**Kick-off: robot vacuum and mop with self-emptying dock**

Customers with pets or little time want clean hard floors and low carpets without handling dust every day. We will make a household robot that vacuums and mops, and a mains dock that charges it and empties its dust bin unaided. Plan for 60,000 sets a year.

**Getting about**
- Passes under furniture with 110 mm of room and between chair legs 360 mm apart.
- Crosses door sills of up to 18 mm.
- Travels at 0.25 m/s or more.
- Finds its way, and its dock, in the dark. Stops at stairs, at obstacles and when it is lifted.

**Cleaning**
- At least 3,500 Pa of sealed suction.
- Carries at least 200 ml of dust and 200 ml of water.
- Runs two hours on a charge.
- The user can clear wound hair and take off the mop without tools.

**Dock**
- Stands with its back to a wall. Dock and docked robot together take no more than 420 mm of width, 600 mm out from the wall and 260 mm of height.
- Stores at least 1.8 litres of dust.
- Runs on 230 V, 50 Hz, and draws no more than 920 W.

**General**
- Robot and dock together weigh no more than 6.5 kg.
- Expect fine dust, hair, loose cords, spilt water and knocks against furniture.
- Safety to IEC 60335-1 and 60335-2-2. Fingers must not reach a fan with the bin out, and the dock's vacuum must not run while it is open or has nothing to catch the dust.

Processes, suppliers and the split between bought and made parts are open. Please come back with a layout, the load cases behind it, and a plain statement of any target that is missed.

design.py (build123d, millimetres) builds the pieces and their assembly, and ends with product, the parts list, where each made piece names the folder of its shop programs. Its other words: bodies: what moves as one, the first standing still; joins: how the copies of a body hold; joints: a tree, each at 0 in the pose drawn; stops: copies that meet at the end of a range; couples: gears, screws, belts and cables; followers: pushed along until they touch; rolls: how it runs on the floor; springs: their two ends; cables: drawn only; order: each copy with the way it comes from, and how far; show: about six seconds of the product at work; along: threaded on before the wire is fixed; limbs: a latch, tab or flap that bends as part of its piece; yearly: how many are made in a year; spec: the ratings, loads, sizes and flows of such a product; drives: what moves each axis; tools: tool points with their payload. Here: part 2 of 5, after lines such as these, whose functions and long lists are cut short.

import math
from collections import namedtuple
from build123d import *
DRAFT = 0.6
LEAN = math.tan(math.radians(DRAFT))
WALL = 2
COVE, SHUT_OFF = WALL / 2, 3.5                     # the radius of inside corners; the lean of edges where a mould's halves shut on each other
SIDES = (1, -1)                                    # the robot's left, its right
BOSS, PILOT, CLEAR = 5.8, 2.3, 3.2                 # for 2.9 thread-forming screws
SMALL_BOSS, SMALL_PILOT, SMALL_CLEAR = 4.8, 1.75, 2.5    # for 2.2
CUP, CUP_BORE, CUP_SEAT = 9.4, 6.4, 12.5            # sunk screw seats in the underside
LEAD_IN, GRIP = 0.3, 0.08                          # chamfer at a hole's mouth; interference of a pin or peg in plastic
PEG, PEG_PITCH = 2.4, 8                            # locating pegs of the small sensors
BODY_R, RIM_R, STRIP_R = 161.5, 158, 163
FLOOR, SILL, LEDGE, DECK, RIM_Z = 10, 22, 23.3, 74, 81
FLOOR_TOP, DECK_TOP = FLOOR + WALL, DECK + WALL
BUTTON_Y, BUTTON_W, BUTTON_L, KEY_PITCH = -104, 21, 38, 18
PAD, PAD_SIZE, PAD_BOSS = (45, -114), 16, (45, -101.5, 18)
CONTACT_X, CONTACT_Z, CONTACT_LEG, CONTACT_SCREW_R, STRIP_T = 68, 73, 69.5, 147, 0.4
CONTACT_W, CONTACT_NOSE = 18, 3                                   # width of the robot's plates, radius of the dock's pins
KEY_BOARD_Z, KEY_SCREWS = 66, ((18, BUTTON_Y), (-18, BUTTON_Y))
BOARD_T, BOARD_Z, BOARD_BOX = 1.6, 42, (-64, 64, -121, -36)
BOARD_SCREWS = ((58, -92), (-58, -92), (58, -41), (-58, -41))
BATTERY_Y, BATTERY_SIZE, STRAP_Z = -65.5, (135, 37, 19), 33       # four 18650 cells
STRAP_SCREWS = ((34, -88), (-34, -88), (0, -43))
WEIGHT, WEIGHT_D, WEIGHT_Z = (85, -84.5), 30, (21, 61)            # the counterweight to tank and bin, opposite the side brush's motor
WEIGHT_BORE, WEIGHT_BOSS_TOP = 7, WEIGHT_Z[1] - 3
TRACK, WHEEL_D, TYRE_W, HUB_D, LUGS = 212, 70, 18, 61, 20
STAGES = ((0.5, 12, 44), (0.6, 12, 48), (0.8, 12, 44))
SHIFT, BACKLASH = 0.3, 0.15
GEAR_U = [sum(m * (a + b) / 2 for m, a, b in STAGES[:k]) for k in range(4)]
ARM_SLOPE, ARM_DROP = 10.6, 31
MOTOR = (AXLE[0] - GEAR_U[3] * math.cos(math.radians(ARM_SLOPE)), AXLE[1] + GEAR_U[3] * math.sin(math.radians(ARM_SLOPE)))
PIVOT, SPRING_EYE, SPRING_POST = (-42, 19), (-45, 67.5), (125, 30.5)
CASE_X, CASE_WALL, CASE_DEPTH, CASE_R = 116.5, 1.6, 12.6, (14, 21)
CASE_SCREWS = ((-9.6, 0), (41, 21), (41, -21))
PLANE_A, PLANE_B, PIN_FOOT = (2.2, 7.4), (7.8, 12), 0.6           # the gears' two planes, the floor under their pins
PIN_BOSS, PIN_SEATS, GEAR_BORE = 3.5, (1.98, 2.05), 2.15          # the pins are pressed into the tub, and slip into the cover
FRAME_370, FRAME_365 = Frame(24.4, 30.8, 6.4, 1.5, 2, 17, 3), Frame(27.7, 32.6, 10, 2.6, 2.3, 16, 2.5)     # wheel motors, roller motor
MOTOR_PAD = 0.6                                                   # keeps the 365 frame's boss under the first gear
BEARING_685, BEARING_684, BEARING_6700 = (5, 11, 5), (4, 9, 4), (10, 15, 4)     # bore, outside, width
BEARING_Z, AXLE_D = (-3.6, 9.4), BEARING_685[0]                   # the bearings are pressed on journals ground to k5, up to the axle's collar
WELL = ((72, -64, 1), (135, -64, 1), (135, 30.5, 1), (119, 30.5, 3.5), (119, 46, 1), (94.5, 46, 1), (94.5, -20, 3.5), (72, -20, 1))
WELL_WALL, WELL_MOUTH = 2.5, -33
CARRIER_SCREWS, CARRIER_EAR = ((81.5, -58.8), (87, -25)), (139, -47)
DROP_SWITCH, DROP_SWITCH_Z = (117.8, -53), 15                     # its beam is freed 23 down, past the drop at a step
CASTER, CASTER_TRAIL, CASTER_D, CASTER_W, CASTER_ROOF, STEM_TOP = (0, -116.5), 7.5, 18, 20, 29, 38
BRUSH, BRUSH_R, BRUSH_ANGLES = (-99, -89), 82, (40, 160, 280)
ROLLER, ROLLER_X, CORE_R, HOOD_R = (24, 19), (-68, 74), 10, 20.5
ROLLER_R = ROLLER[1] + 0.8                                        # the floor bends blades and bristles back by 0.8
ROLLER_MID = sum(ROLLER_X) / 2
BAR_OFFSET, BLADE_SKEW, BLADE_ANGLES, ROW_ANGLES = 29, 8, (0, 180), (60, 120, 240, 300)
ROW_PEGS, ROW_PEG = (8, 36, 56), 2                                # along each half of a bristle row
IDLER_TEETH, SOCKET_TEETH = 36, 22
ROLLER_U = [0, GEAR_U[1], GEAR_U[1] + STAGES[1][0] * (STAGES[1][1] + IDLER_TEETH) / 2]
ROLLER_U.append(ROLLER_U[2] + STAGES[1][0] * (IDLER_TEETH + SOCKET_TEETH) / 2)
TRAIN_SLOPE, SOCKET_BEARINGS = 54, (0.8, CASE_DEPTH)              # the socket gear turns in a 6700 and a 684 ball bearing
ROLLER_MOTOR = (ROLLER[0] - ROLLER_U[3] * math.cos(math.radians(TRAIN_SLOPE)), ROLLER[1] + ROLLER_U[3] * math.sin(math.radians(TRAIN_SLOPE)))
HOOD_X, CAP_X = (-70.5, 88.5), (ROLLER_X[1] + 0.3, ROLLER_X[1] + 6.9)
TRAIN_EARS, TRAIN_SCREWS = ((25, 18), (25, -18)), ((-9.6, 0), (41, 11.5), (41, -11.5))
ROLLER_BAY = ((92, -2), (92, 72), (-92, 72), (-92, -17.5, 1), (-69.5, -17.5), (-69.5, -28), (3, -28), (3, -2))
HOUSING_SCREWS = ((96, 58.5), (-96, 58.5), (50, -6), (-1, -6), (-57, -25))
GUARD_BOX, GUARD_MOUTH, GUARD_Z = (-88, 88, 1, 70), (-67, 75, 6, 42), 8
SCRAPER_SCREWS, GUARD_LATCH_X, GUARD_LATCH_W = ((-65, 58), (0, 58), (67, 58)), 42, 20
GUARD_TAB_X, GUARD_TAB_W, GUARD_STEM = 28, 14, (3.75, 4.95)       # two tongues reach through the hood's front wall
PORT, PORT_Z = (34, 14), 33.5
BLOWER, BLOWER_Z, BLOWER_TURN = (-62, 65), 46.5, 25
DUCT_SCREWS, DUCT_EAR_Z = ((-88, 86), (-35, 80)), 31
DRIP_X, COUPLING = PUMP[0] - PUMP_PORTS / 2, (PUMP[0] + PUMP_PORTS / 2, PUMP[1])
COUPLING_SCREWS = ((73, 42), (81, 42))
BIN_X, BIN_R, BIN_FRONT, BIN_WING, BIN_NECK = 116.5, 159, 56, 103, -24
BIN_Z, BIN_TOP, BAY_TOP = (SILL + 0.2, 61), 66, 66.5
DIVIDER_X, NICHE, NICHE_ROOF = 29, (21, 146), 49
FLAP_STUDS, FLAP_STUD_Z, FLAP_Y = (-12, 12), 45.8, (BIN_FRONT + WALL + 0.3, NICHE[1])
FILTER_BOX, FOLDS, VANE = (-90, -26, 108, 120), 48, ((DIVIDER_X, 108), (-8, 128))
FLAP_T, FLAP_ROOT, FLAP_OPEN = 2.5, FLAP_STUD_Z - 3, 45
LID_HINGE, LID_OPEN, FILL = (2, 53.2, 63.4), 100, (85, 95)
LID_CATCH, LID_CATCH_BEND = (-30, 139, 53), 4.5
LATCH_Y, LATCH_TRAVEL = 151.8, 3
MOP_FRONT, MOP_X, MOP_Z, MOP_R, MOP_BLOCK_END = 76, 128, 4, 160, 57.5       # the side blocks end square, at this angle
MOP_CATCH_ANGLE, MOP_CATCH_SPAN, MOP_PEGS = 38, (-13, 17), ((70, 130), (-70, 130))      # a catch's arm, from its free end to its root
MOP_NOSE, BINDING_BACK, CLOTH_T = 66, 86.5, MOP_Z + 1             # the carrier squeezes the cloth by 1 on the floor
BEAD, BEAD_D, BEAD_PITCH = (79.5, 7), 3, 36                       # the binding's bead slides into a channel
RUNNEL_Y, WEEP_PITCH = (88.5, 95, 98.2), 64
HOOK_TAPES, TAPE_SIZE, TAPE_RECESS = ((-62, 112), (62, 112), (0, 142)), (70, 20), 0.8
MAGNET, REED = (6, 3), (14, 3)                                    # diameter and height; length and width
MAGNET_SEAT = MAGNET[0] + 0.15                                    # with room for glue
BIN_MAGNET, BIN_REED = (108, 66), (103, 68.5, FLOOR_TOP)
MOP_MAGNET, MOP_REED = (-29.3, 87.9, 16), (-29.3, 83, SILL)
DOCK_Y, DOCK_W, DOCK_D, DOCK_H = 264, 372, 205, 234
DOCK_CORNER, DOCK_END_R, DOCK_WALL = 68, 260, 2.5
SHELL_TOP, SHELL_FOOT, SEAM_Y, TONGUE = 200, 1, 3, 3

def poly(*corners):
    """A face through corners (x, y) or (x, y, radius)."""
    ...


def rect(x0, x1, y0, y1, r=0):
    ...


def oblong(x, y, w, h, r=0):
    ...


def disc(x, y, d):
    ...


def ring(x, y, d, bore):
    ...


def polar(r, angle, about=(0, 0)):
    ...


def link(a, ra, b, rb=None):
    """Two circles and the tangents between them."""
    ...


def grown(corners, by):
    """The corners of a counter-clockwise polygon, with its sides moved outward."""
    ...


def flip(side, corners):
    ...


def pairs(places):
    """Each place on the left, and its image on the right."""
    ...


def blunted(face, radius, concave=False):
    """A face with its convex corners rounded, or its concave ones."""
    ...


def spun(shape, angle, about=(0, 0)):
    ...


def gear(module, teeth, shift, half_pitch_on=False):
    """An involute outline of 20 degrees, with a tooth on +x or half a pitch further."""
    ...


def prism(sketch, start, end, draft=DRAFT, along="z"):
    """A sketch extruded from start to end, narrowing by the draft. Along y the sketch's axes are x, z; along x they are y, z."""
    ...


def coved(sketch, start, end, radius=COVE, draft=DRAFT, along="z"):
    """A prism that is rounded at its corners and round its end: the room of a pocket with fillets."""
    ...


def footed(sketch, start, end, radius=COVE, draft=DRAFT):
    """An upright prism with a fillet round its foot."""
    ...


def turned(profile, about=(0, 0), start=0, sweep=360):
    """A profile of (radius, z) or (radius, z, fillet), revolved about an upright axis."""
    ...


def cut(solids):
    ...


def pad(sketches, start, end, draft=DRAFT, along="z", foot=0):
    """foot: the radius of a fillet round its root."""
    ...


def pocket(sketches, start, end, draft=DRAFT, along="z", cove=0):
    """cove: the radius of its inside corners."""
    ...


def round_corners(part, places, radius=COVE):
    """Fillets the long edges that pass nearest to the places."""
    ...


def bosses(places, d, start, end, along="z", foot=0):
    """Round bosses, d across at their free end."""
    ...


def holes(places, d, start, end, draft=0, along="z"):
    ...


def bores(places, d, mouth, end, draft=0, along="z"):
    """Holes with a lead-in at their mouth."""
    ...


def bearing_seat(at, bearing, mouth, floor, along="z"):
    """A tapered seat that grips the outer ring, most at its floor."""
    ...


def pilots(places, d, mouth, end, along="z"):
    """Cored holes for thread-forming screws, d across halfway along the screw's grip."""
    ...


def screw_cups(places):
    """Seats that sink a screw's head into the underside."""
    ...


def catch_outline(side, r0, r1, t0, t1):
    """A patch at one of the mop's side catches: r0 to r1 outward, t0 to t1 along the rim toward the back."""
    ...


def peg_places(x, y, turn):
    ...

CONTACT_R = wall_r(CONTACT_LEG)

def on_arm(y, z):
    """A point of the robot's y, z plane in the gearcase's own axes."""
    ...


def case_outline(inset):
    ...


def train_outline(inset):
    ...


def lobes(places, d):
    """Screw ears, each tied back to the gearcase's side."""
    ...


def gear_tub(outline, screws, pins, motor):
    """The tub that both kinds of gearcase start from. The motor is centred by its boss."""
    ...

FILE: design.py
def gear_lid(outline, screws, pins, spans):
    """A cover, located by a lip that enters the tub. spans: the stretches of the train where the gears leave room for it."""
    top = CASE_DEPTH + CASE_WALL
    pad([outline(0.15), *lobes(screws, SMALL_BOSS)], CASE_DEPTH, top, 0)
    pad([(outline(CASE_WALL + 0.03) - outline(CASE_WALL + 1.1)) & rect(u0, u1, -30, 30) for u0, u1 in spans], CASE_DEPTH, CASE_DEPTH - 1.5, 4)
    bosses([(u, 0) for u in pins], 5, top, PIN_FOOT + 17)
    bores([(u, 0) for u in pins], PIN_SEATS[1], CASE_DEPTH, PIN_FOOT + 16.25)
    holes(screws, SMALL_CLEAR, CASE_DEPTH, top)


def make_gearcase(side):
    pivot, eye, axle = on_arm(*PIVOT), on_arm(*SPRING_EYE), (GEAR_U[3], 0)
    heel = polar(4, ARM_DROP - 90, PIVOT)
    web = [heel, polar(8.5, ARM_DROP, heel), (-27, 29), (-27, 36), (-51, 36), (-54, 19), (-54, 14.5), (-47, 14.5)]
    with BuildPart() as part:
        # The pivot's sleeve and web, whose heel is the drop stop and whose tail breaks the drop switch's beam; the spring's eye
        walls = blunted((case_outline(0.06) + [link(pivot, 0.9, on_arm(PIVOT[0], 34)), disc(*pivot, 7.8)]).face(), CASE_WALL / 2, concave=True)
        for plate, thickness in ((poly(*(on_arm(*p) for p in web)), 2.5), (link(eye, 3.5, (eye[0], 11), 4.5), 3)):
            pad(plate, 0, thickness, 0)
            add(footed(walls, thickness, CASE_DEPTH - 0.5, CASE_WALL / 2) & prism(plate, 0, CASE_DEPTH, 0))
        pad(disc(*pivot, 7.9), 0, 13.5)
        gear_tub(case_outline, CASE_SCREWS, GEAR_U[1:3], FRAME_370)
        pad(disc(*axle, 14.6), 0, BEARING_Z[0] - 1.2, foot=CASE_WALL / 2)
        bearing_seat(axle, BEARING_685, CASE_WALL, BEARING_Z[0])
        holes([axle], 9.2, BEARING_Z[0], BEARING_Z[0] - 1.2)
        bores([pivot], 4.4, 13.5, 0, DRAFT)
        holes([eye], 3, 0, 3)
        if side < 0:
            mirror(about=Plane.XZ, mode=Mode.REPLACE)
    return part.part


def make_gearcase_cover():
    axle, seat = (GEAR_U[3], 0), BEARING_Z[1] + 5
    with BuildPart() as part:
        gear_lid(case_outline, CASE_SCREWS, GEAR_U[1:3], [(-6, 80)])
        pad(disc(*axle, 14), CASE_DEPTH, BEARING_Z[1])
        pad(disc(*axle, 14), CASE_DEPTH + CASE_WALL, seat + 2.2)
        bearing_seat(axle, BEARING_685, BEARING_Z[1], seat)
        holes([axle], 9.2, seat, seat + 0.7)
    return part.part


def pinion_teeth(stage):
    return gear(stage[0], stage[1], SHIFT)


def wheel_teeth(stage):
    return gear(stage[0], stage[2], -SHIFT, True)


def make_motor_pinion(motor):
    with BuildPart() as part:
        pad(pinion_teeth(STAGES[0]), PLANE_A[0] - 0.1, 6.4, 0)
        bores([(0, 0)], motor.shaft - GRIP, PLANE_A[0] - 0.1, 7)
    return part.part


def make_first_gear():
    with BuildPart() as part:
        pad(wheel_teeth(STAGES[0]), PLANE_A[0], 5.2, 0)
        pad(pinion_teeth(STAGES[1]), 5.2, CASE_DEPTH - 0.2, 0)
        holes([(0, 0)], 17.6, PLANE_A[0], PIN_BOSS + 0.1, 3)
        bores([(0, 0)], GEAR_BORE, PIN_BOSS + 0.1, CASE_DEPTH)
    return part.part


def make_second_gear():
    with BuildPart() as part:
        pad(wheel_teeth(STAGES[1]), *PLANE_B, 0)
        pad(pinion_teeth(STAGES[2]), PLANE_A[0], PLANE_B[0], 0)
        pocket(ring(0, 0, 23.4, 5.6), PLANE_B[1], PLANE_B[0] + 1.8, 3)
        bosses([(0, 0)], 5, PLANE_B[1], CASE_DEPTH - 0.2)
        holes([(0, 0)], 5.1, PLANE_A[0], PIN_BOSS + 0.1)
        bores([(0, 0)], GEAR_BORE, PIN_BOSS + 0.1, CASE_DEPTH)
    return part.part


def make_output_gear():
    with BuildPart() as part:
        pad(wheel_teeth(STAGES[2]), *PLANE_A, 0)
        pocket(ring(0, 0, 28.6, 11), PLANE_A[0], PLANE_A[0] + 1.6, 3)
        pocket(ring(0, 0, 28.6, 11), PLANE_A[1], PLANE_A[1] - 1.6, 3)
        bosses([(0, 0)], 10.4, PLANE_A[1], BEARING_Z[1] - 0.5)
        bores([(0, 0)], 6.34, PLANE_A[0], CASE_DEPTH)
    return part.part


TYRE_Z = CASE_X - TRACK / 2       # the tyre's middle plane lies this far inboard of the gearcase
AXLE_SEAT, AXLE_COLLAR = (4.6, -TYRE_Z - 4, -6), (6.4, BEARING_Z[0] + 5.05, BEARING_Z[1] - 0.05)


def axle_profile(journal=AXLE_D):
    """Knurled seats for the wheel and the output gear, and two journals."""
    (seat, tip, neck), (collar, low, high), r, end = AXLE_SEAT, AXLE_COLLAR, journal / 2, BEARING_Z[1] + 5
    return [(0, tip), (seat / 2 - 0.4, tip), (seat / 2, tip + 0.8), (seat / 2, neck), (r, neck + 0.6), (r, low), (collar / 2 - 0.2, low), (collar / 2, low + 0.4),
            (collar / 2, high - 0.4), (collar / 2 - 0.2, high), (r, high), (r, end - 0.4), (r - 0.3, end), (0, end)]


def make_axle():
    with BuildPart() as part:
        add(turned(axle_profile()))
    return part.part


def hub_outline():
    """The wheel's rim, with notches for the tyre's keys."""
    return (disc(0, 0, HUB_D) - [spun(rect(HUB_D / 2 - 0.8, HUB_D, -2, 2), k * 45) for k in range(8)]).face()


def make_wheel():
    inner, outer = -TYRE_Z - TYRE_W / 2, -TYRE_Z + TYRE_W / 2
    with BuildPart() as part:
        pad(hub_outline(), inner, outer)
        pocket(disc(0, 0, HUB_D - 4.6), outer, inner + WALL, cove=COVE)
        pad(ring(0, 0, 18.8, 15.5), inner + WALL, outer - 1, 1.2, foot=0.8)       # labyrinth round the bearing boss
        bosses([(0, 0)], 8.6, inner + WALL, AXLE_SEAT[2], foot=COVE)
        pad([spun(rect(3.5, HUB_D / 2 - 2, -0.7, 0.7), 22.5 + k * 90) for k in range(4)], inner + WALL, inner + 10, foot=0.7)
        bores([(0, 0)], AXLE_SEAT[0] - 0.06, AXLE_SEAT[2], AXLE_SEAT[2] - 5.5)
        holes([(0, 0)], AXLE_SEAT[0] + 0.4, inner, AXLE_SEAT[2] - 5.5, DRAFT)
    return part.part


def make_tyre():
    r, pitch = WHEEL_D / 2, 360 / LUGS
    notch = poly((r - 1.8, -1.7), (r + 1, -2.8), (r + 1, 2.8), (r - 1.8, 1.7))
    with BuildPart() as part:
        for side in SIDES:       # two staggered rows of lugs
            pad(disc(0, 0, WHEEL_D) - [spun(notch, (k + side / 4) * pitch) for k in range(LUGS)], -TYRE_Z, -TYRE_Z + side * TYRE_W / 2)
        pocket(hub_outline(), -TYRE_Z - TYRE_W / 2, -TYRE_Z + TYRE_W / 2)
    return part.part


def make_carrier(side):
    front, (ear_x, ear_y) = WELL[0][1] + 0.2, CARRIER_EAR
    nose = MOTOR[0] - CASE_R[0] + (MOTOR[1] - FLOOR_TOP) * LEAN
    with BuildPart() as part:
        pad(poly((72.2, front, 1), (121, front), (133, -52), (133, -42), (134.7, -40), (134.7, WELL_MOUTH - 0.2), (94.3, WELL_MOUTH - 0.2), (94.3, -20.2), (72.2, -20.2, 1)), FLOOR, FLOOR_TOP, 0)
        screw_cups(CARRIER_SCREWS)
        # Cheeks for the pivot pin, the outer one with an ear
        pad([rect(CASE_X - 3.6, CASE_X - 0.2, PIVOT[0] - 5, PIVOT[0] + 5), rect(CASE_X + 13.7, CASE_X + 16.5, -51, PIVOT[0] + 5)], FLOOR_TOP, LEDGE)
        pad(poly((CASE_X + 15, -50.5), (ear_x + 3.8, -50.5, 3), (ear_x + 3.8, ear_y + 3.6, 3), (CASE_X + 15, ear_y + 3.6)), LEDGE - WALL, LEDGE, 0)
        holes([CARRIER_EAR], CLEAR, LEDGE - WALL, LEDGE)
        # Ribs that take the wheel's load from the inner cheek to the screws
        pad([*(rect(76, CASE_X - 3, y - 0.7, y + 0.7) for y in (PIVOT[0] - 3.8, PIVOT[0] + 3.8)), rect(CASE_X - 3.2, CASE_X - 1.8, PIVOT[0], WELL_MOUTH - 0.6)], FLOOR_TOP, FLOOR_TOP + 4.5)
        holes([PIVOT], 4 - GRIP, CASE_X - 4, CASE_X + 17, 0, "x")
        # Stops for the arm, up and down
        pad(poly((107, front + 0.1), (120.5, front + 0.1), (120.5, nose), (109.4, nose), (109.4, nose + 1), (107, nose + 1)), FLOOR_TOP, MOTOR[1] + 3)
        pad(rect(CASE_X - 0.5, CASE_X + 3.5, -36, WELL_MOUTH - 0.4), FLOOR_TOP, PIVOT[1] - 4)
        bosses(peg_places(*DROP_SWITCH, 0), PEG + 2, FLOOR_TOP, DROP_SWITCH_Z)
        holes(peg_places(*DROP_SWITCH, 0), PEG + 0.1, FLOOR_TOP, DROP_SWITCH_Z)
        if side < 0:
            mirror(about=Plane.YZ, mode=Mode.REPLACE)
    return part.part


def make_spring(outer, wire, length):
    with BuildPart() as part:
        pad(ring(0, 0, outer, outer - 2 * wire), 0, length, 0)
    return part.part


# ---- Robot: caster and side brush, each about its upright axis
FORK_FOOT, FORK_RIM = 4, CASTER_ROOF - 2


def fork_bowl(inset):
    """A bowl whose leading side is a ramp that meets a step."""
    foot, lead = FORK_FOOT + inset, inset * 1.33
    bowl = turned([(0, foot), (14 - inset * 0.4, foot, 8 - inset), (23.3 - inset, 14 + inset * 0.4, 12 - inset), (23.7 - inset, FORK_RIM), (0, FORK_RIM)])
    return bowl - prism(poly((0, lead), (-25, 22 + lead), (-25, 0), (0, -1)), -30, 30, 0, "x")


def fork_well(margin):
    return rect(-CASTER_W / 2 - 0.5 - margin, CASTER_W / 2 + 0.5 + margin, -2.6 - margin, CASTER_TRAIL + 9.7 + margin, 1.5 + margin)


def make_caster_fork():
    with BuildPart() as part:
        hollow = fork_bowl(1.8)
        ramp = hollow.faces().filter_by(GeomType.PLANE).sort_by(Axis.Y)[0]
        add(fork_bowl(0) - hollow.fillet(2, ramp.edges()))
        add(prism(fork_well(1.8), FORK_FOOT, CASTER_D + 2.6) & fork_bowl(0.9))
        pocket(fork_well(0), FORK_FOOT - 1, CASTER_D + 0.8, cove=0.9)
        cut([prism(poly((0, 0.4), (-25, 22.4), (-25, 0), (0, -1)), x - 0.4, x + 0.4, 0, "x") for x, in pairs([(3.2,), (9.6,)])])       # grooves down the ramp
        add(footed(disc(0, 0, 7.8), CASTER_D + 2.6, CASTER_ROOF - 0.1, 0.9) & prism(fork_well(1.8), FORK_FOOT, CASTER_ROOF))
        bores([(0, 0)], 3.94, CASTER_ROOF - 0.1, CASTER_D + 2.6)
        holes([(CASTER_TRAIL, CASTER_D / 2)], 2 - GRIP, -25, 25, 0, "x")
    return part.part


def make_caster_wheel():
    r, half = CASTER_D / 2, CASTER_W / 2
    with BuildPart() as part:
        add(turned([(1.08, 0), (1.18, -half), (2.7, -half), (2.9, -1), (r - 2.7, -1), (r - 2.4, -half + 0.4), (r - 0.9, -half + 0.4, 0.6), (r, -3, 20), (r, 3, 20), (r - 0.9, half - 0.4, 0.6), (r - 2.4, half - 0.4), (r - 2.7, 1), (2.9, 1), (2.7, half), (1.18, half)]))
    return part.part


STEM_FOOT, STEM_GROOVE = CASTER_D + 3, (3.2, STEM_TOP, STEM_TOP + 1.2)       # an O-ring in the groove keeps the caster in, and lets a hand pull it out


def stem_profile():
    return [(0, STEM_FOOT), (1.6, STEM_FOOT), (2, STEM_FOOT + 0.8), (2, STEM_TOP + 2.4), (1.6, STEM_TOP + 3.2), (0, STEM_TOP + 3.2)]


def make_caster_stem():
    with BuildPart() as part:
        add(turned(stem_profile()))
        pocket(ring(0, 0, 5, STEM_GROOVE[0]), *STEM_GROOVE[1:], 0)
    return part.part


STUB_AF, STUB_Z = 6, 9.6
BRUSH_GROOVE = (3.2, STUB_Z - 2.55, STUB_Z - 1.55)       # an O-ring in the groove keeps the hub on, and lets a hand pull it off
arm_top = lambda r: 15.4 - 0.3 * r


def hexagon(across_flats):
    return poly(*(polar(across_flats / math.sqrt(3), k * 60) for k in range(6)))


def make_brush_hub():
    with BuildPart() as part:
        add(turned([(0, STUB_Z - 1.8), (10.5, STUB_Z - 1.8, 2), (12.6, 11), (12.7, 13.4), (11.1, 13.4), (11, 11.5), (9.6, STUB_Z), (5.3, STUB_Z), (5.2, 14), (0, 14)]))
        arm = prism(poly((11.5, arm_top(11.5)), (31, arm_top(31)), (31, arm_top(31) - 2.9), (11.5, arm_top(11.5) - 2.9)), -2.3, 2.3, 0, "y")
        groove = prism(poly((22, arm_top(22) - 1.8), (32, arm_top(32) - 1.8), (32, 12), (22, 12)), -1.1, 1.1, 0, "y")
        add([spun(arm - groove, k * 120) for k in range(3)])
        spur = poly(polar(11.8, 38), polar(12.5, 38), polar(15, 58), polar(15.5, 68), polar(13.2, 61), polar(11.8, 62))       # sheds hair
        pad([spun(spur, k * 120) for k in range(3)], 13.4, 11.4, 0)
        pocket(hexagon(STUB_AF + 0.1), 14, STUB_Z, 0)
        bores([(0, 0)], 4.2, STUB_Z, STUB_Z - 1.8)
        bores([(0, 0)], 4.2, STUB_Z - 1.8, STUB_Z)       # the ring sits in this mouth, which squeezes it when the hub is pulled
    return part.part


def make_tuft():
    edge = lambda rise: [(22.1, arm_top(22.1) - 1.75 + rise), (47, arm_top(47) - 1.75 + rise + 0.55, 60), (BRUSH_R, 0.1 + rise * 0.6)]
    with BuildPart() as part:
        pad(poly(*edge(0.02), *edge(1.5)[::-1]), -5, 5, 0, "y")
        add(prism(poly((22, -1.05), (31.5, -1.05), (BRUSH_R, -4), (BRUSH_R, 4), (31.5, 1.05), (22, 1.05)), -1, 12, 0), mode=Mode.INTERSECT)
    return part.part


# ---- Robot: roller module
def on_train(u, v):
    """A point of the roller's gearcase in the robot's y, z plane."""
    return polar(v, -TRAIN_SLOPE - 90, polar(u, -TRAIN_SLOPE, ROLLER_MOTOR))


def hood_outline(r, foot=FLOOR):
    return link(ROLLER, r, (ROLLER[0], ROLLER[1] - 60), r + 1) & rect(-50, 100, foot, 100)


def port_outline(x, margin):
    return oblong(x, PORT_Z, PORT[0] + 2 * margin, PORT[1] + 2 * margin, 2 + margin)


def tab_window(side):
    return oblong(side * GUARD_TAB_X, FLOOR_TOP + 1.5, GUARD_TAB_W + 0.8, 3)


def make_roller_housing():
    x0, x1 = HOOD_X
    mouth = BIN_FRONT - 2
    with BuildPart() as part:
        pad(poly(*grown(ROLLER_BAY, -0.25)), FLOOR, FLOOR_TOP, 0)
        add(prism(hood_outline(HOOD_R + WALL), x0, x1, 0, "x") & prism(rect(x0 + 0.1, x1, -10, 60), FLOOR, 50))
        round_corners(part, [*((0, ROLLER[0] + s * (HOOD_R + WALL), FLOOR_TOP) for s in SIDES), (x1, ROLLER[0], FLOOR_TOP)])
        pad(port_outline(0, WALL + 0.3), ROLLER[0] + 4, mouth, DRAFT, "y")
        # Posts for the gearcase
        posts = [on_train(*e) for e in TRAIN_EARS]
        add([prism(rect(x0 - 1, x0 + 7, y - 2.3, y + 2.3), FLOOR_TOP, z + 2.4) & prism(rect(x0, 0, -20, 60), FLOOR, 60, 0) for y, z in posts])
        room = prism(hood_outline(HOOD_R), x0, x1, 0, "x") & prism(rect(x0 + WALL, x1 - WALL, -10, 60), FLOOR, 50)
        cut(room.fillet(COVE, room.edges().filter_by(lambda edge: edge.center().Z > FLOOR + 1 and abs(edge.center().X - (x0 + x1) / 2) > 10)))
        pocket(port_outline(0, 0), mouth, ROLLER[0] + 6, DRAFT, "y")
        pocket(link(ROLLER, 4.5, (ROLLER[0], 0), 5), x0 - 1, x0 + 3, 0, "x")
        pilots(posts, SMALL_PILOT, x0, x0 + 6, "x")
        screw_cups(HOUSING_SCREWS)
        pocket([rect(-91, 2, -2.3, -1.8) - disc(*HOUSING_SCREWS[3], CUP), rect(-80.3, -79.8, -16.5, -2)], FLOOR, FLOOR + 0.3, 0)
        # Windows for the gearcase, and for the guard's latches, tabs and bosses
        pocket([rect(-89, x0 + 0.05, 10, 37), *(oblong(s * GUARD_LATCH_X, 66.1, 21, 6.6) for s in SIDES)], FLOOR, FLOOR_TOP, 0)
        holes(SCRAPER_SCREWS, SMALL_BOSS + 0.6, FLOOR, FLOOR_TOP)
        pocket([tab_window(s) for s in SIDES], 0, 4.5, 0, "y")
    return part.part


def make_roller_gearcase():
    socket, floor = (ROLLER_U[3], 0), SOCKET_BEARINGS[0]
    with BuildPart() as part:
        pad([link((u, v), 2.9, (u, v * 0.7)) for u, v in TRAIN_EARS], 0, CASE_WALL, 0)
        pad(disc(0, 0, 22), 0, -MOTOR_PAD, 0)
        gear_tub(train_outline, TRAIN_SCREWS, ROLLER_U[1:3], FRAME_365)
        bosses([socket], 17.6, CASE_WALL, floor + BEARING_6700[2])
        bearing_seat(socket, BEARING_6700, floor + BEARING_6700[2], floor)
        holes([socket], 13.2, 0, floor)
        holes(TRAIN_EARS, SMALL_CLEAR, 0, CASE_WALL)
    return part.part


def make_roller_gear_cover():
    socket, floor = (ROLLER_U[3], 0), SOCKET_BEARINGS[1] + BEARING_684[2]
    with BuildPart() as part:
        gear_lid(train_outline, TRAIN_SCREWS, ROLLER_U[1:3], [(-6, 21), (35.5, 41)])
        bosses([socket], 12.2, CASE_DEPTH + CASE_WALL, floor + 1.5)
        bearing_seat(socket, BEARING_684, SOCKET_BEARINGS[1], floor)
        holes([socket], 7.4, floor, floor + 0.4)
        pad(ring(ROLLER_U[2], 0, 5, 2.8), CASE_DEPTH, PLANE_B[1] + 0.2, 0)       # the idler's thrust face
    return part.part


def make_idler():
    with BuildPart() as part:
        pad(gear(STAGES[1][0], IDLER_TEETH, -SHIFT, True), *PLANE_B, 0)
        pocket(ring(0, 0, 16.4, 5.6), PLANE_B[1], PLANE_B[0] + 1.8, 3)
        bosses([(0, 0)], 4.6, PLANE_B[0], PIN_BOSS + 0.1)
        bores([(0, 0)], GEAR_BORE, PIN_BOSS + 0.1, CASE_DEPTH)
    return part.part


DRIVE_PEG, SOCKET_END = 4.6, SOCKET_BEARINGS[1] + 3.8


def drive_square(margin):
    return spun(oblong(0, 0, DRIVE_PEG + 2 * margin, DRIVE_PEG + 2 * margin, 0.6), 45)


def make_socket_gear():
    """Both journals are pressed into bearings, up to a shoulder."""
    big, small, shoulder = BEARING_6700[0] / 2 + 0.02, BEARING_684[0] / 2 + 0.02, SOCKET_BEARINGS[0] + BEARING_6700[2]
    with BuildPart() as part:
        pad(gear(STAGES[1][0], SOCKET_TEETH, SHIFT), PLANE_B[0], CASE_DEPTH - 0.3, 0)
        add(turned([(0, 0.1), (big - 0.3, 0.1), (big, 0.8), (big, shoulder), (5.7, shoulder), (5.75, PLANE_B[0]), (0, PLANE_B[0])]))
        add(turned([(0, CASE_DEPTH - 0.3), (2.7, CASE_DEPTH - 0.3), (2.7, CASE_DEPTH), (small, CASE_DEPTH), (small, SOCKET_END - 0.5), (small - 0.25, SOCKET_END), (0, SOCKET_END)]))
        pocket(drive_square(0.15), 0.1, 9.8)
    return part.part


CORE_ENDS, BLADE_ROOT, BLADE_T = (-70.2, 68.4), 7.6, 1.5
BLADE_SPAN, PEG_HOLE = CORE_ENDS[1] - 1.4, (CORE_R + 1, 3)


def blade_plane(half):
    """The plane of one half of a chevron: x along the blade, y outward along the roller's +x."""
    skew = math.radians(BLADE_SKEW)
    way = Vector(0, math.sin(skew), half * math.cos(skew))
    return Plane((0, -BLADE_SPAN / 2 * math.sin(skew), half * 0.3), x_dir=way, z_dir=way.cross(Vector(1, 0, 0)))


def chevron_reach(along):
    return math.sqrt(ROLLER_R ** 2 - (abs(along - BLADE_SPAN / 2) * math.sin(math.radians(BLADE_SKEW)) + 1) ** 2)


def row_pegs(d, start, end):
    """Cylinders at the pegs of one bristle row. They lie parallel, so the row is pressed on straight."""
    return [blade_plane(half) * prism(disc(u, 0, d), start, end, 0, "y") for half in SIDES for u in ROW_PEGS]


def make_roller_core(drilled=True):
    start, end = CORE_ENDS
    with BuildPart() as part:
        add(turned([(0, start), (CORE_R - 3, start), (CORE_R, start + 0.6), (CORE_R, end), (0, end)]))
        pad(spun(drive_square(0), -TRAIN_SLOPE), start, HOOD_X[0] - 4 - ROLLER_MID, 0)
        holes([(0, 0)], 13.4, end, start + 2.5, 0.5)
        slots = [blade_plane(half) * prism(rect(-0.4, BLADE_SPAN + 0.2, BLADE_ROOT, 12), -0.8, 0.8, 0) for half in SIDES]
        cut([spun(s, a) for s in slots for a in BLADE_ANGLES])
        if drilled:
            cut([spun(hole, a) for hole in row_pegs(ROW_PEG, *PEG_HOLE) for a in ROW_ANGLES])
    return part.part


def make_roller_blade():
    notch = BAR_OFFSET / math.cos(math.radians(BLADE_SKEW))
    tip = lambda *places: [(u, chevron_reach(u)) for u in places]
    with BuildPart() as part:
        pad(poly((0, BLADE_ROOT), (BLADE_SPAN, BLADE_ROOT), *tip(BLADE_SPAN, 50, notch + 2.2), (notch + 2.2, 12, 1), (notch - 2.6, 12, 1), *tip(notch - 2.6, 14, 0)), 0, BLADE_T, 0)
    return part.part


def make_bristle_row():
    with BuildPart() as part:
        add([blade_plane(half) * prism(rect(-1, BLADE_SPAN, 5, 13), -1.5, 1.5, 0) for half in SIDES])
        add(prism(ring(0, 0, 2 * CORE_R + 2.6, 2 * CORE_R + 0.1), -80, 80, 0), mode=Mode.INTERSECT)
        tufts = [prism(disc(u, 0, 2.2), math.sqrt(10.7 ** 2 - ROLLER_R ** 2 + chevron_reach(u) ** 2) + 0.3, chevron_reach(u), 0, "y") for u in (3 + 4.4 * k for k in range(15)) if abs(u - BAR_OFFSET) > 3]
        add([blade_plane(half) * t for half in SIDES for t in tufts])
        add([peg & prism(disc(0, 0, 2 * CORE_R + 1), -80, 80, 0) for peg in row_pegs(ROW_PEG + GRIP, CORE_R + 1, 6.5)])
    return part.part


def make_roller_plug():
    end, shoulder, stub = CORE_ENDS[1], CAP_X[0] - ROLLER_MID, BEARING_685[0] / 2 + 0.01
    with BuildPart() as part:
        add(turned([(5, end - 7), (6.3, end - 7), (6.6, end - 6), (6.66, end), (CORE_R, end), (CORE_R, end + 1.6), (3.3, end + 1.6), (3.3, shoulder), (stub, shoulder), (stub, end + 7.2), (2.1, end + 7.6), (0, end + 7.6), (0, end + 5.6), (0.9, end + 5.6), (1, end), (4.9, end)]))
    return part.part


def make_roller_cap():
    """Holds the roller's far ball bearing, and pulls off with it to free wound hair."""
    outline, floor = lambda t: hood_outline(HOOD_R - 0.2 - t, FLOOR + 0.05 + t), CAP_X[0] + BEARING_685[2]
    with BuildPart() as part:
        pad(outline(0), *CAP_X, DRAFT, "x")
        pocket(outline(1.5).face() - link(ROLLER, 7, (ROLLER[0], 0), 2), CAP_X[1], CAP_X[0] + 1.8, DRAFT, "x", cove=0.8)
        bearing_seat(ROLLER, BEARING_685, CAP_X[0], floor, "x")
        holes([ROLLER], 9.2, floor, floor + 0.4, 0, "x")
    return part.part


def make_pad(outline, thickness):
    """A piece that is die-cut from sheet."""
    with BuildPart() as part:
        pad(outline, 0, thickness, 0)
    return part.part


def make_felt_washer():
    return make_pad(ring(0, 0, 18, 7.5), 1)


def make_guard():
    (x0, x1, y0, y1), (front, back) = GUARD_MOUTH, GUARD_STEM
    with BuildPart() as part:
        pad(rect(*GUARD_BOX, 2), GUARD_Z, FLOOR, 0)
        pad(poly((x0 - 2.2, y1 + 1), (x0 - 2.2, y0 - 2.2), (x1 + 2.2, y0 - 2.2), (x1 + 2.2, y1 + 1)), GUARD_Z, 5, 5)
        # A ramp that rides up a sill; the top of the front edge is bevelled, so that the guard swings in about its tongues
        add(prism(poly((GUARD_BOX[2] + 0.3, GUARD_Z), (y0 - 1.5, 5), (y0 - 1.5, GUARD_Z)), -90, 90, 0, "x") & prism(rect(x0 - 2, x1 + 2, 0, y0), GUARD_Z, 5, 5))
        pocket(poly((GUARD_BOX[2] - 1, FLOOR - 1), (front, FLOOR), (GUARD_BOX[2] - 1, FLOOR)), -90, 90, 0, "x")
        pocket(rect(x0, x1, y0, y1), 5, FLOOR)
        pocket(rect(x0, x1, y1 - 1, y1 + 2), 5, GUARD_Z)
        pocket([rect(-86.5, HOOD_X[0] + 0.3, 18, 30)], FLOOR, FLOOR - 0.6, 0)
        pocket([oblong(s * GUARD_LATCH_X, 68.5, 26, 8) for s in SIDES], GUARD_Z, FLOOR, 0)
        # Two bars that keep cords out of the roller
        bar = poly((y0 - 1, 7.6), (y0 - 1, 5.4), (12, 3.8), (35, 3.8), (y1 + 0.6, GUARD_Z), (y1 + 0.6, FLOOR), (y1 - 0.4, FLOOR), (34.4, 6), (12.2, 6))
        latch = poly((63.3, FLOOR - 1), (63.5, 20, 1.5), (69.1, 20, 1.5), (69.2, 14.5), (69.95, 12.6), (69.95, FLOOR_TOP + 0.05), (69.3, FLOOR_TOP + 0.05), (69.2, 6.5), (68.1, 6.5), (67.8, 18.7), (64.7, 18.7), (64.6, FLOOR - 1))
        tab = poly((front, FLOOR), (back + 0.9, FLOOR), (back, FLOOR_TOP + 0.6), (back - 0.6, FLOOR_TOP + 1.6), (1, FLOOR_TOP + 1.6), (1, FLOOR_TOP + 0.6), (1.5, FLOOR_TOP + 0.1), (front, FLOOR_TOP + 0.1))
        for side in SIDES:
            pad(bar, ROLLER_MID + side * BAR_OFFSET - 0.9, ROLLER_MID + side * BAR_OFFSET + 0.9, 0, "x")
            # A hairpin latch at the back, a rigid tongue at the front
            for section, x, width, lean in ((latch, GUARD_LATCH_X, GUARD_LATCH_W, SHUT_OFF), (tab, GUARD_TAB_X, GUARD_TAB_W, DRAFT)):
                add(prism(section, -60, 60, 0, "x") & prism(oblong(side * x, 35, width, 80), 6, 21, lean))
        pad(rect(CAP_X[1] + 0.1, CAP_X[1] + 2.1, 14, 34), FLOOR, 17)       # keeps the roller in its socket
        bosses(SCRAPER_SCREWS, SMALL_BOSS, FLOOR, FLOOR + 3)
        pilots(SCRAPER_SCREWS, SMALL_PILOT, GUARD_Z, FLOOR + 3)
    return part.part


SCRAPER = ((53, GUARD_Z), (43.6, GUARD_Z), (41.7, 0.1), (42.6, 0), (44.8, GUARD_Z - 1.2), (51.5, GUARD_Z - 1.2), (51.5, GUARD_Z - 1.7), (53, GUARD_Z - 1.7))
SCRAPER_X, SCRAPER_BAR_Z, SCRAPER_SEAT = (GUARD_MOUTH[0] + 0.3, GUARD_MOUTH[1] - 0.3), GUARD_Z - 2.6, GUARD_Z - 1.8


def make_scraper():
    with BuildPart() as part:
        pad(poly(*SCRAPER), *SCRAPER_X, 0, "x")
    return part.part


def make_scraper_bar():
    with BuildPart() as part:
        pad(rect(-72, 76, 45.5, 69, 1.5) - [oblong(s * GUARD_LATCH_X, 68, 28, 11, 1.5) for s in SIDES], SCRAPER_BAR_Z, GUARD_Z - 1, 0)
        bosses(SCRAPER_SCREWS, 6, GUARD_Z - 1, GUARD_Z)
        pad([rect(SCRAPER_X[0] - 1.3, SCRAPER_X[0] - 0.1, 47, 53), rect(SCRAPER_X[1] + 0.1, SCRAPER_X[1] + 1.2, 47, 53)], GUARD_Z - 1, GUARD_Z, 0)
        pocket(rect(SCRAPER_X[0] - 0.05, SCRAPER_X[1] + 0.05, 51.45, 53.05), GUARD_Z - 1, GUARD_Z - 1.7, 0)       # takes the scraper's bead
        holes(SCRAPER_SCREWS, 4.5, SCRAPER_BAR_Z, SCRAPER_SEAT)
        holes(SCRAPER_SCREWS, SMALL_CLEAR, SCRAPER_BAR_Z, GUARD_Z)
    return part.part


# ---- Robot: fan duct, battery strap, counterweight, contacts and boards
DUCT_TOP = PORT_Z + PORT[1] / 2 + WALL
SEAL_SEAT = DUCT_TOP + 1.1


def make_fan_duct():
    x, y = BLOWER
    with BuildPart() as part:
        pad(oblong(x, y + 9.5, PORT[0] + 4.4, 53), DUCT_TOP, PORT_Z - PORT[1] / 2 - WALL)
        pad([link(at, 3.4, (x + math.copysign(PORT[0] / 2 + 1, at[0] - x), at[1])) for at in DUCT_SCREWS], DUCT_EAR_Z, DUCT_EAR_Z + WALL, 0)
        pocket(port_outline(x, 0), BIN_WING - 2, y - 14.6, DRAFT, "y", cove=COVE)
        pad(ring(x, y, 33.4, 26.6), DUCT_TOP, SEAL_SEAT)
        pocket(list(grating(*BLOWER, 26)), DUCT_TOP, DUCT_TOP - 3)       # keeps a finger from the impeller while the bin is out
        holes(DUCT_SCREWS, CLEAR, DUCT_EAR_Z, DUCT_EAR_Z + WALL)
    return part.part


def make_port_gasket():
    return make_pad(oblong(0, 0, PORT[0] + 7, PORT[1] + 7, 4) - oblong(0, 0, PORT[0], PORT[1], 2), 3.2)


def make_fan_seal():
    return make_pad(ring(0, 0, 34, 27), 4)


def make_exhaust_foam():
    """A collar that damps the blower's noise and leaves its outlet free."""
    return make_pad(oblong(0, 0, 32, 28, 2) - oblong(0, 0, 21.4, 17.4, 1), 10)


def make_battery_pad():
    return make_pad(oblong(0, 0, 60, 30, 2), 3)


def make_battery_strap():
    with BuildPart() as part:
        pad(poly((-39, -93, 4), (39, -93, 4), (39, -54, 4), (5, -38, 4), (-5, -38, 4), (-39, -54, 4)) - disc(*CASTER, 55), STRAP_Z, STRAP_Z + WALL, 0)
        pad([rect(x - 0.6, x + 0.6, -85, -54) for x in (-24, 0, 24)], STRAP_Z + WALL, STRAP_Z + 4)
        holes(STRAP_SCREWS, CLEAR, STRAP_Z, STRAP_Z + WALL)
    return part.part


def make_counterweight():
    (low, top), r = WEIGHT_Z, WEIGHT_BORE / 2
    with BuildPart() as part:
        pad(disc(0, 0, WEIGHT_D), low, top, 0)
        cut(turned([(0, low), (r + 1, low), (r, low + 1), (r, WEIGHT_BOSS_TOP), (0, WEIGHT_BOSS_TOP + 0.3 * WEIGHT_BORE)]))
        holes([(0, 0)], CLEAR, WEIGHT_BOSS_TOP, top)
    return part.part

def strip_section(path):
    """A bent strip's section, from the corners of one of its faces; the metal lies to the left, and the inside radius is one thickness."""
    corners = [Vector(*p) for p in path]
    ways = [(b - a).normalized() for a, b in zip(corners, corners[1:])]
    near, far = [], []
    for at, a, b in zip(corners, [ways[0], *ways], [*ways, ways[-1]]):
        turn = round(a.cross(b).Z)
        across = at + Vector(-a.Y - b.Y, a.X + b.X) * STRIP_T / (1 + a.dot(b))
        near.append((at.X, at.Y, abs(turn) * STRIP_T * (1.5 + turn / 2)))
        far.append((across.X, across.Y, abs(turn) * STRIP_T * (1.5 - turn / 2)))
    return poly(*near, *far[::-1])


PAD_FACE, PAD_HALF, PAD_REACH = FLOOR - 0.4, PAD_SIZE / 2, PAD_BOSS[1] - PAD[1]
PAD_PATH = ((-PAD_HALF, FLOOR_TOP + 1), (-PAD_HALF, PAD_FACE), (PAD_HALF, PAD_FACE), (PAD_HALF, PAD_BOSS[2]), (PAD_REACH + 4, PAD_BOSS[2]))
CONTACT_PATH = ((CONTACT_R, CONTACT_Z + 4), (CONTACT_R, CONTACT_LEG), (CONTACT_SCREW_R - 4.5, CONTACT_LEG))


def make_charging_pad():
    with BuildPart() as part:
        pad(strip_section(PAD_PATH), -PAD_HALF, PAD_HALF, 0, "x")
        holes([(0, PAD_REACH)], SMALL_CLEAR, PAD_BOSS[2] - 1, PAD_BOSS[2] + 1)
    return part.part


def make_rear_contact():
    with BuildPart() as part:
        pad(strip_section(CONTACT_PATH), -CONTACT_W / 2, CONTACT_W / 2, 0, "x")
        holes([(0, CONTACT_SCREW_R)], SMALL_CLEAR, CONTACT_LEG - 1, CONTACT_LEG + 1)
    return part.part


KEY_BOARD_BOX = (-22, 22, BUTTON_Y - 15, BUTTON_Y + 22)


def make_board(extent, screws, hole):
    with BuildPart() as part:
        pad(rect(*extent, 2), 0, BOARD_T, 0)
        holes(screws, hole, 0, BOARD_T)
    return part.part


def make_main_board():
    return make_board(BOARD_BOX, BOARD_SCREWS, CLEAR)


def make_key_board():
    return make_board(KEY_BOARD_BOX, KEY_SCREWS, SMALL_CLEAR)


# ---- Robot: the bin and tank, and the mop
def bin_outline(inset):
    """The rear module from above: a neck between the blower and the left wheel, and wings out to the rim."""
    corners = [(BIN_NECK, BIN_FRONT, 3), (BIN_X, BIN_FRONT, 3), (BIN_X, 170, 0), (-BIN_X, 170, 0), (-BIN_X, BIN_WING, 0), (BIN_NECK, BIN_WING, 2)]
    return (poly(*[(x, y, max(r, 1.5) if r0 else 0) for (x, y, r), (_, _, r0) in zip(grown(corners, -inset), corners)]) & disc(0, 0, 2 * (BIN_R - inset))).face()


def niche_outline(margin):
    return rect(-NICHE[0] - margin, NICHE[0] + margin, NICHE[1] - margin, 170)


def make_bin():
    low, top = BIN_Z
    x0, x1, y0, y1 = FILTER_BOX
    rooms = bin_outline(WALL) - [niche_outline(WALL), rect(DIVIDER_X - 0.8, DIVIDER_X + 0.8, 50, 170), rect(x1 - WALL, BIN_NECK + WALL, BIN_FRONT, BIN_WING + WALL)]
    # A vane turns the inlet's jet into the wing, so that the dock's air sweeps the wing and the filter's face; rails hold the filter against its gasket
    vane = link(VANE[0], 0.7, VANE[1])
    rails = [poly(*[(x + s * dx, y) for dx, y in ((1.8, BIN_WING + 1), (1.8, y1 + 1.8), (-2.6, y1 + 1.8), (-2.6, y1 + 0.1), (0.4, y1 + 0.1), (0.4, BIN_WING + 1))]) for x, s in ((x0, -1), (x1, 1))]
    with BuildPart() as part:
        pad(bin_outline(0), top, low)
        pocket(rooms - vane - rails, top, low + WALL, cove=COVE)
        cut(coved(rooms.faces().sort_by(Axis.X)[0], top, low + WALL) & prism(disc(0, 0, 2 * BODY_R), top, top - 1.8, 0))
        # The magnet's pocket, open to below
        bosses([BIN_MAGNET], MAGNET[0] + 3.4, low + WALL, low + MAGNET[1] + 1.6)
        bores([BIN_MAGNET], MAGNET_SEAT, low, low + MAGNET[1])
        # The niche at the back: the emptying port below, the latch's well above
        pocket(rect(-NICHE[0], NICHE[0], low + WALL, NICHE_ROOF), 160, NICHE[1], DRAFT, "y", cove=COVE)
        pocket([rect(-10.2, 10.2, NICHE[1], 156.7, COVE), rect(-6.2, 6.2, 150, 160)], top, NICHE_ROOF + WALL)
        pocket([poly(*flip(s, [(12, NICHE[1]), (NICHE[0], NICHE[1]), (NICHE[0], 155.5), (12, 156.4)])) for s in SIDES], top, NICHE_ROOF + WALL, cove=COVE)
        # Ports and the holes for the flaps' studs and the tank's grommet
        studs = [(x, FLAP_STUD_Z) for x in FLAP_STUDS]
        pocket([port_outline(0, 0), *(disc(*s, 2.4) for s in studs), disc(*COUPLING, 7)], BIN_FRONT - 1, BIN_FRONT + 3, 0, "y")
        pocket([port_outline(0, 0), *(disc(*s, 2.4) for s in studs)], NICHE[1] + 1, NICHE[1] - 3, 0, "y")
        pocket(port_outline(BLOWER[0], 0), BIN_WING - 1, BIN_WING + 3, 0, "y")
    return part.part


LID_OPENING = ((-18.5, 62, 3), (24.5, 62, 3), (24.5, 139, 3), (-58, 139, 6), (-91, 121.5, 3), (-91, 107.5, 1), (-18.5, 107.5, 1))
COVER_TOP, LID_Z, LID_GASKET_T = BIN_Z[1] + WALL, BIN_Z[1] + WALL + 1, 1.5


def knuckle(foot):
    _, y, z = LID_HINGE
    return link((y, z), 2.3, (BIN_FRONT + 2.5, foot), 0.9)


def make_bin_cover():
    top, x = BIN_Z[1], LID_HINGE[0]
    with BuildPart() as part:
        pad(bin_outline(0), top, BIN_TOP)
        pocket([disc(0, 0, 2 * BIN_R - 3.2), rect(-7, 7, 0, 170)], BIN_TOP, COVER_TOP)
        tank = blunted((bin_outline(2.15) & rect(DIVIDER_X + 1, 170, 0, 170)).face(), 1.4) - (bin_outline(3.5) & rect(DIVIDER_X + 2.4, 170, 0, 170))
        pad(tank, top, top - 1.5, 0)       # tongue that locates the weld
        for side in SIDES:
            pad(knuckle(top + 1), x + side * 10.2, x + side * 14.5, 0, "x")
        holes([LID_HINGE[1:]], 2 - GRIP, x - 15, x + 15, 0, "x")
        pocket([poly(*LID_OPENING), disc(*FILL, 14), rect(-6.2, 6.2, 149.9, 156.6)], top, COVER_TOP, 0)
        # A tab with a bead, for the lid's catch
        u, y, z = LID_CATCH
        add(prism(poly((y, top), (y + 0.08, z + 2.6), (y - 0.8, z + 0.8), (y - 0.8, z), (y + 1.7, z), (y + 1.8, top)), u - 7, u + 7, 0, "x") & prism(oblong(u, y, 13, 10), top, z))
        pocket([oblong(u + s * 6.5, y - 0.5, 1.6, 1.16) for s in SIDES], z, z + 2.6, 0)
        pocket(poly((y - 0.5, top - 0.5), (y + 0.9, COVER_TOP), (y - 0.5, COVER_TOP)), u - 6, u + 6, 0, "x")       # leads the catch in
    return part.part


def make_bin_lid():
    x = LID_HINGE[0]
    with BuildPart() as part:
        pad(poly(*[(x, y, max(r, 1)) for x, y, r in grown(LID_OPENING, 4)]), LID_Z, LID_Z + 1.8, 0)
        tail = link(LID_HINGE[1:], 2.2, polar(4.5, 295 - LID_OPEN, LID_HINGE[1:]), 0.9)       # stops on the bin's wall
        pad((knuckle(LID_Z + 0.9) + tail) - rect(BIN_FRONT - 0.4, 70, 50, LID_Z), x - 10, x + 10, 0, "x")
        holes([LID_HINGE[1:]], 2.2, x - 11, x + 11, 0, "x")
        # A thumb tab, and a catch that is ramped both ways
        u, y, z = LID_CATCH
        pad(oblong(u, y + 6, 20, 6, 2), LID_Z + 0.6, LID_Z + 1.8, 0)
        catch = poly((y - 2.4, LID_Z), (y - 2.28, z - 2.6), (y - 1.3, z - 2.6), (y - 0.2, z - 0.9), (y - 0.2, z - 0.65), (y - 1.05, z + 0.2), (y - 0.95, LID_Z))
        add(prism(catch, u - 6, u + 6, 0, "x") & prism(oblong(u, y, 10, 10), LID_Z, z - 2.6))
    return part.part


def make_lid_gasket():
    return make_pad(poly(*[(x, y, max(r, 1)) for x, y, r in grown(LID_OPENING, 3.6)]) - poly(*[(x, y, max(r, 1)) for x, y, r in grown(LID_OPENING, 0.3)]), LID_GASKET_T)


FILTER_Z = (BIN_Z[0] + WALL, BIN_Z[1] - 0.4)


def make_filter_gasket():
    width, height = FILTER_BOX[1] - FILTER_BOX[0] - 1, FILTER_Z[1] - FILTER_Z[0] - 0.4
    return make_pad(oblong(0, 0, width, height, 1) - oblong(0, 0, width - 6, height - 6, 1), 4)


def make_flap():
    """A silicone leaf in front of a port, thick where it spans it and thin where it bends. Its own y runs up the wall, and its studs stand through the wall along +z."""
    leaf = lambda top: rect(-PORT[0] / 2 - 2, PORT[0] / 2 + 2, PORT_Z - PORT[1] / 2 - 1.6, top, 2)
    with BuildPart() as part:
        pad(leaf(FLAP_STUD_Z + 2.4), 0, -1, 0)
        pad(leaf(FLAP_ROOT - 1), -1, -FLAP_T, 0)
        add([turned([(0, 0), (1.15, 0), (1.15, 2.1), (1.7, 2.1), (1.7, 2.4), (0.8, 3.5), (0, 3.5)], (x, FLAP_STUD_Z)) for x in FLAP_STUDS])
    return part.part


def make_fill_plug():
    with BuildPart() as part:
        add(turned([(0.65, 0.6), (5.2, 0.6), (5.3, -4), (6.7, -4), (7.7, -2.6), (7.7, -2.1), (7.3, -2.05), (7.3, 0), (10, 0), (10, 2), (0.65, 2)]))       # with a vent
        pad(link((9, 0), 4, (16, 0)), 0.8, 2, 0)
    return part.part


def make_tank_grommet():
    """Takes the coupling's spigot, and has a nipple inside for the dip hose. It enters the tank along +z."""
    with BuildPart() as part:
        add(turned([(2.4, -1), (4.8, -1), (4.8, 0), (3.8, 0), (3.8, 2.1), (4.2, 2.1), (4.2, 2.6), (3, 4.6), (1.8, 5.6), (1.7, 9), (0.8, 9), (0.8, 5), (1.45, 4.2), (1.45, 0.4)]))
    return part.part


def nipple(length):
    """The outside of a barbed nipple for a hose of 3 bore, from its root at z = 0."""
    return [(1.6, 0), (1.6, length - 2.4), (1.8, length - 2.4), (1.4, length)]


COUPLING_Y, NIPPLE = BIN_FRONT - 5, 5.5


def make_coupling():
    """A spigot toward the tank and a nipple toward the pump, on an ear."""
    x, z = COUPLING
    tip = COUPLING_Y - BIN_FRONT - 3.8
    with BuildPart() as part:
        add(place(x, COUPLING_Y, z, AHEAD) * turned([(0, tip), (1.2, tip), (1.7, tip + 1), (1.7, -2.4), (2.8, -2.4), (2.8, 0), *nipple(NIPPLE), (0, NIPPLE)]))
        (near, y), (far, _) = COUPLING_SCREWS
        pad(poly((x + 1.5, COUPLING_Y + 0.2), (near - 3, COUPLING_Y + 0.2), (near - 3, y - 3, 2), (far + 3, y - 3, 2), (far + 3, y + 3), (near + 3, COUPLING_Y + 2.2), (x + 1.5, COUPLING_Y + 2.2)), z - 1, z + 0.6, 0)
        holes([COUPLING], 1.6, COUPLING_Y - NIPPLE, BIN_FRONT + 4, 0, "y")
        holes(COUPLING_SCREWS, SMALL_CLEAR, z - 1, z + 0.6)
    return part.part


LATCH_FOOT = NICHE_ROOF + WALL + LATCH_TRAVEL


def make_bin_latch():
    top = BIN_Z[1]
    with BuildPart() as part:
        pad(rect(-9.9, 9.9, NICHE[1] + 0.3, 156.4, 1), LATCH_FOOT, top - 0.05)
        pocket(rect(-8.3, 8.3, NICHE[1] + 1.9, 154.8), LATCH_FOOT, top - 1.8)
        # The barb, led in by two ramps of 29 degrees
        barb = prism(poly((150.15, top - 0.5), (156.35, top - 0.5), (156.25, BAY_TOP + 2.3), (155.6, BAY_TOP + 2.3), (150.22, BAY_TOP - 0.7)), -5.9, 5.9, 0, "x")
        add(barb - prism(rect(-4.3, 4.3, 148, 154.2), BAY_TOP + 3, top - 0.6))
        pad(rect(-5.8, 5.8, 156, 160.6, 1.5), LATCH_FOOT + 1.5, LATCH_FOOT + 4, 0)       # thumb tab
        bosses([(0, LATCH_Y)], 3.2, top - 1.8, top - 4.5)
    return part.part


def mop_outline(inset):
    return (disc(0, 0, 2 * (MOP_R - inset)) & rect(-170, 170, MOP_FRONT + inset, 170)).face()


def runnels(margin):
    """The water's ways: from the cup under the drip hose to the middle, then forked twice, so that the four weep holes are equally far."""
    (feed, first, second), half = RUNNEL_Y, WEEP_PITCH / 2
    ways = [(0, DRIP_X, feed, feed), (0, 0, feed, first), (-WEEP_PITCH, WEEP_PITCH, first, first), (DRIP_X - 4, DRIP_X + 4, feed - 4.5, feed + 3.3)]
    ways += [way for x in (-WEEP_PITCH, WEEP_PITCH) for way in ((x, x, first, second), (x - half, x + half, second, second))]
    return Sketch() + [rect(x0 - 1 - margin, x1 + 1 + margin, y0 - 1 - margin, y1 + 1 + margin) for x0, x1, y0, y1 in ways]


def make_mop_carrier():
    plate, top, (tip, root), (bead_y, bead_z) = MOP_Z + WALL, SILL - WALL - 0.1, MOP_CATCH_SPAN, BEAD
    arm_top, wall, (magnet_x, magnet_y, magnet_z) = top - 1.4, ring(0, 0, 2 * MOP_R - 0.2, 2 * MOP_R - 3.7), MOP_MAGNET
    hook = [(153.8, arm_top), (156.3, arm_top), (156.3, SILL + 0.5), (154.9, SILL + 2.4), (153.9, SILL + 2.4)]
    with BuildPart() as part:
        pad(mop_outline(0), MOP_Z, plate + 2)
        pocket(mop_outline(1.9), plate + 2, plate)
        # Side blocks with pointed noses
        sides = [poly(*flip(s, [(82, MOP_NOSE), (170, MOP_NOSE), polar(200, MOP_BLOCK_END), polar(150, MOP_BLOCK_END)])) for s in SIDES]
        pad([wall & s for s in sides], plate + 2, top)
        pocket([poly((MOP_FRONT, plate + 2), (MOP_NOSE, 15), (MOP_NOSE, plate + 2)), poly((MOP_NOSE, 15.8), (MOP_FRONT + 1, arm_top), (MOP_FRONT + 1, top), (MOP_NOSE, top))], -170, 170, 0, "x")
        # Catches: a stretch of the wall, cut free of the plate, with a ribbed thumb pad and a hook on two webs; 9 N lets it go
        for side in SIDES:
            turn = 90 - side * (90 - MOP_CATCH_ANGLE)
            pocket(catch_outline(side, 151, 165, tip - 1.9, tip + 0.3), top, MOP_Z)
            pocket(catch_outline(side, 151.5, 165, tip, root) & disc(0, 0, 2 * MOP_R - 3.8), plate + 2, MOP_Z)
            pocket(catch_outline(side, 151.5, 165, tip, root), arm_top, top, 0)
            pad([spun(rect(MOP_R - 1, MOP_R + 0.4, -0.6, 0.6), turn + math.degrees(t / MOP_R)) for t in range(-12, 13, 3)], MOP_Z, arm_top)
            pad(catch_outline(side, 153.6, 158.8, -4.6, 4.6), MOP_Z, arm_top)
            add(spun(prism(poly(*hook), -3, 3, 0, "y") & prism(rect(150, 160, -2.9, 2.9), arm_top, SILL + 3), turn))
            pocket(catch_outline(side, 155.2, 158, -3.2, 3.2), MOP_Z, SILL + 0.05)
        # Pegs into the chassis, runnels that lead the water to weep holes on the cloth, and the magnet's post
        bosses(MOP_PEGS, 3.9, plate, SILL - 0.2)
        pad([oblong(x, y, 8, 1.4) for x, y in MOP_PEGS], plate, top)
        pad(runnels(1.2), plate, plate + 2.9, 0)
        add(prism(rect(-170, 170, MOP_FRONT + 0.1, bead_y + 3.5) & disc(0, 0, 2 * MOP_R - 1), plate, plate + 2.9, 0))
        pocket(runnels(0), plate + 2.9, plate, 0)
        holes([(k * WEEP_PITCH, RUNNEL_Y[2]) for k in (-1.5, -0.5, 0.5, 1.5)], 1.2, MOP_Z, plate)
        pad(oblong(magnet_x, magnet_y, 8.8, 10.2, 3), plate, magnet_z + MAGNET[1])
        bores([MOP_MAGNET], MAGNET_SEAT, magnet_z + MAGNET[1], magnet_z)
        holes([MOP_MAGNET], MAGNET[0] - 1, magnet_z, plate, DRAFT)
        pocket([oblong(x, y, TAPE_SIZE[0] + 0.6, TAPE_SIZE[1] + 0.6, 2) for x, y in HOOK_TAPES], MOP_Z, MOP_Z + TAPE_RECESS, 0)
        # The bead's channel: lips below and bridges above take turns, so that it needs no slide
        channel, roof = lambda x, length, play=0: oblong(x, bead_y, length, BEAD_D + play), bead_z + BEAD_D / 2
        bridges = [k * BEAD_PITCH for k in range(-3, 4)]
        pad([oblong(x, bead_y, 7.8, 6.6) for x in bridges], plate + 2.9, roof + 1.6)
        pocket(channel(0, 2 * MOP_X + 8, 0.1) - [channel(x, 8, 1) for x in bridges], plate + 2.9, bead_z - BEAD_D / 2)
        pocket([*(channel(x, 9, 0.4) for x in bridges), *(channel(s * (MOP_X + 14), 21, 0.4) for s in SIDES)], MOP_Z, roof)
        pocket(oblong(0, bead_y, 2 * MOP_R, 1.2), MOP_Z, bead_z, 0)
    return part.part


def make_hook_tape():
    return make_pad(oblong(0, 0, *TAPE_SIZE, 2), 1)


def make_cloth():
    outline = disc(0, 0, 2 * BODY_R) & rect(-MOP_X, MOP_X, BINDING_BACK, 170)
    return make_pad(outline.face().fillet_2d(20, [v for v in outline.vertices() if v.Y > BINDING_BACK + 1]), CLOTH_T)


def make_binding():
    fold = poly((MOP_FRONT, MOP_Z - 0.1, 0.6), (MOP_FRONT, 2.2, 1), (MOP_FRONT + 6, 0.3, 6), (BINDING_BACK, 0.3), (BINDING_BACK, MOP_Z - 0.1))
    neck = rect(BEAD[0] - 0.4, BEAD[0] + 0.4, MOP_Z - 1, BEAD[1])
    with BuildPart() as part:
        pad([fold, neck, disc(*BEAD, BEAD_D + GRIP)], -MOP_X, MOP_X, 0, "x")
    return part.part


# ---- Dock: covers
CORNER_Y = DOCK_D / 2 - DOCK_CORNER
END_X = DOCK_W / 2 - DOCK_END_R
END_ANGLE = math.degrees(math.asin(CORNER_Y / (DOCK_END_R - DOCK_CORNER)))
CORNER_X = polar(DOCK_END_R - DOCK_CORNER, END_ANGLE, (END_X, 0))[0]


def dock_plan(inset):
    """The dock's outline at the top of its shells, set in: two straights, four corners and two bowed ends."""
    arc = lambda centre, r, a0, a1: Edge.make_three_point_arc(*(polar(r - inset, a, centre) for a in (a0, (a0 + a1) / 2, a1)))
    y = DOCK_D / 2 - inset
    half = [arc((CORNER_X, -CORNER_Y), DOCK_CORNER, -90, -END_ANGLE), arc((END_X, 0), DOCK_END_R, -END_ANGLE, END_ANGLE), arc((CORNER_X, CORNER_Y), DOCK_CORNER, END_ANGLE, 90), Edge.make_line((CORNER_X, y), (-CORNER_X, y))]
    return Face(Wire(half + [spun(e, 180) for e in half]))


def dock_block(inset):
    """The solid inside the shells' tapered surface, set in by inset."""
    return prism(dock_plan(inset), SHELL_TOP, SHELL_FOOT)
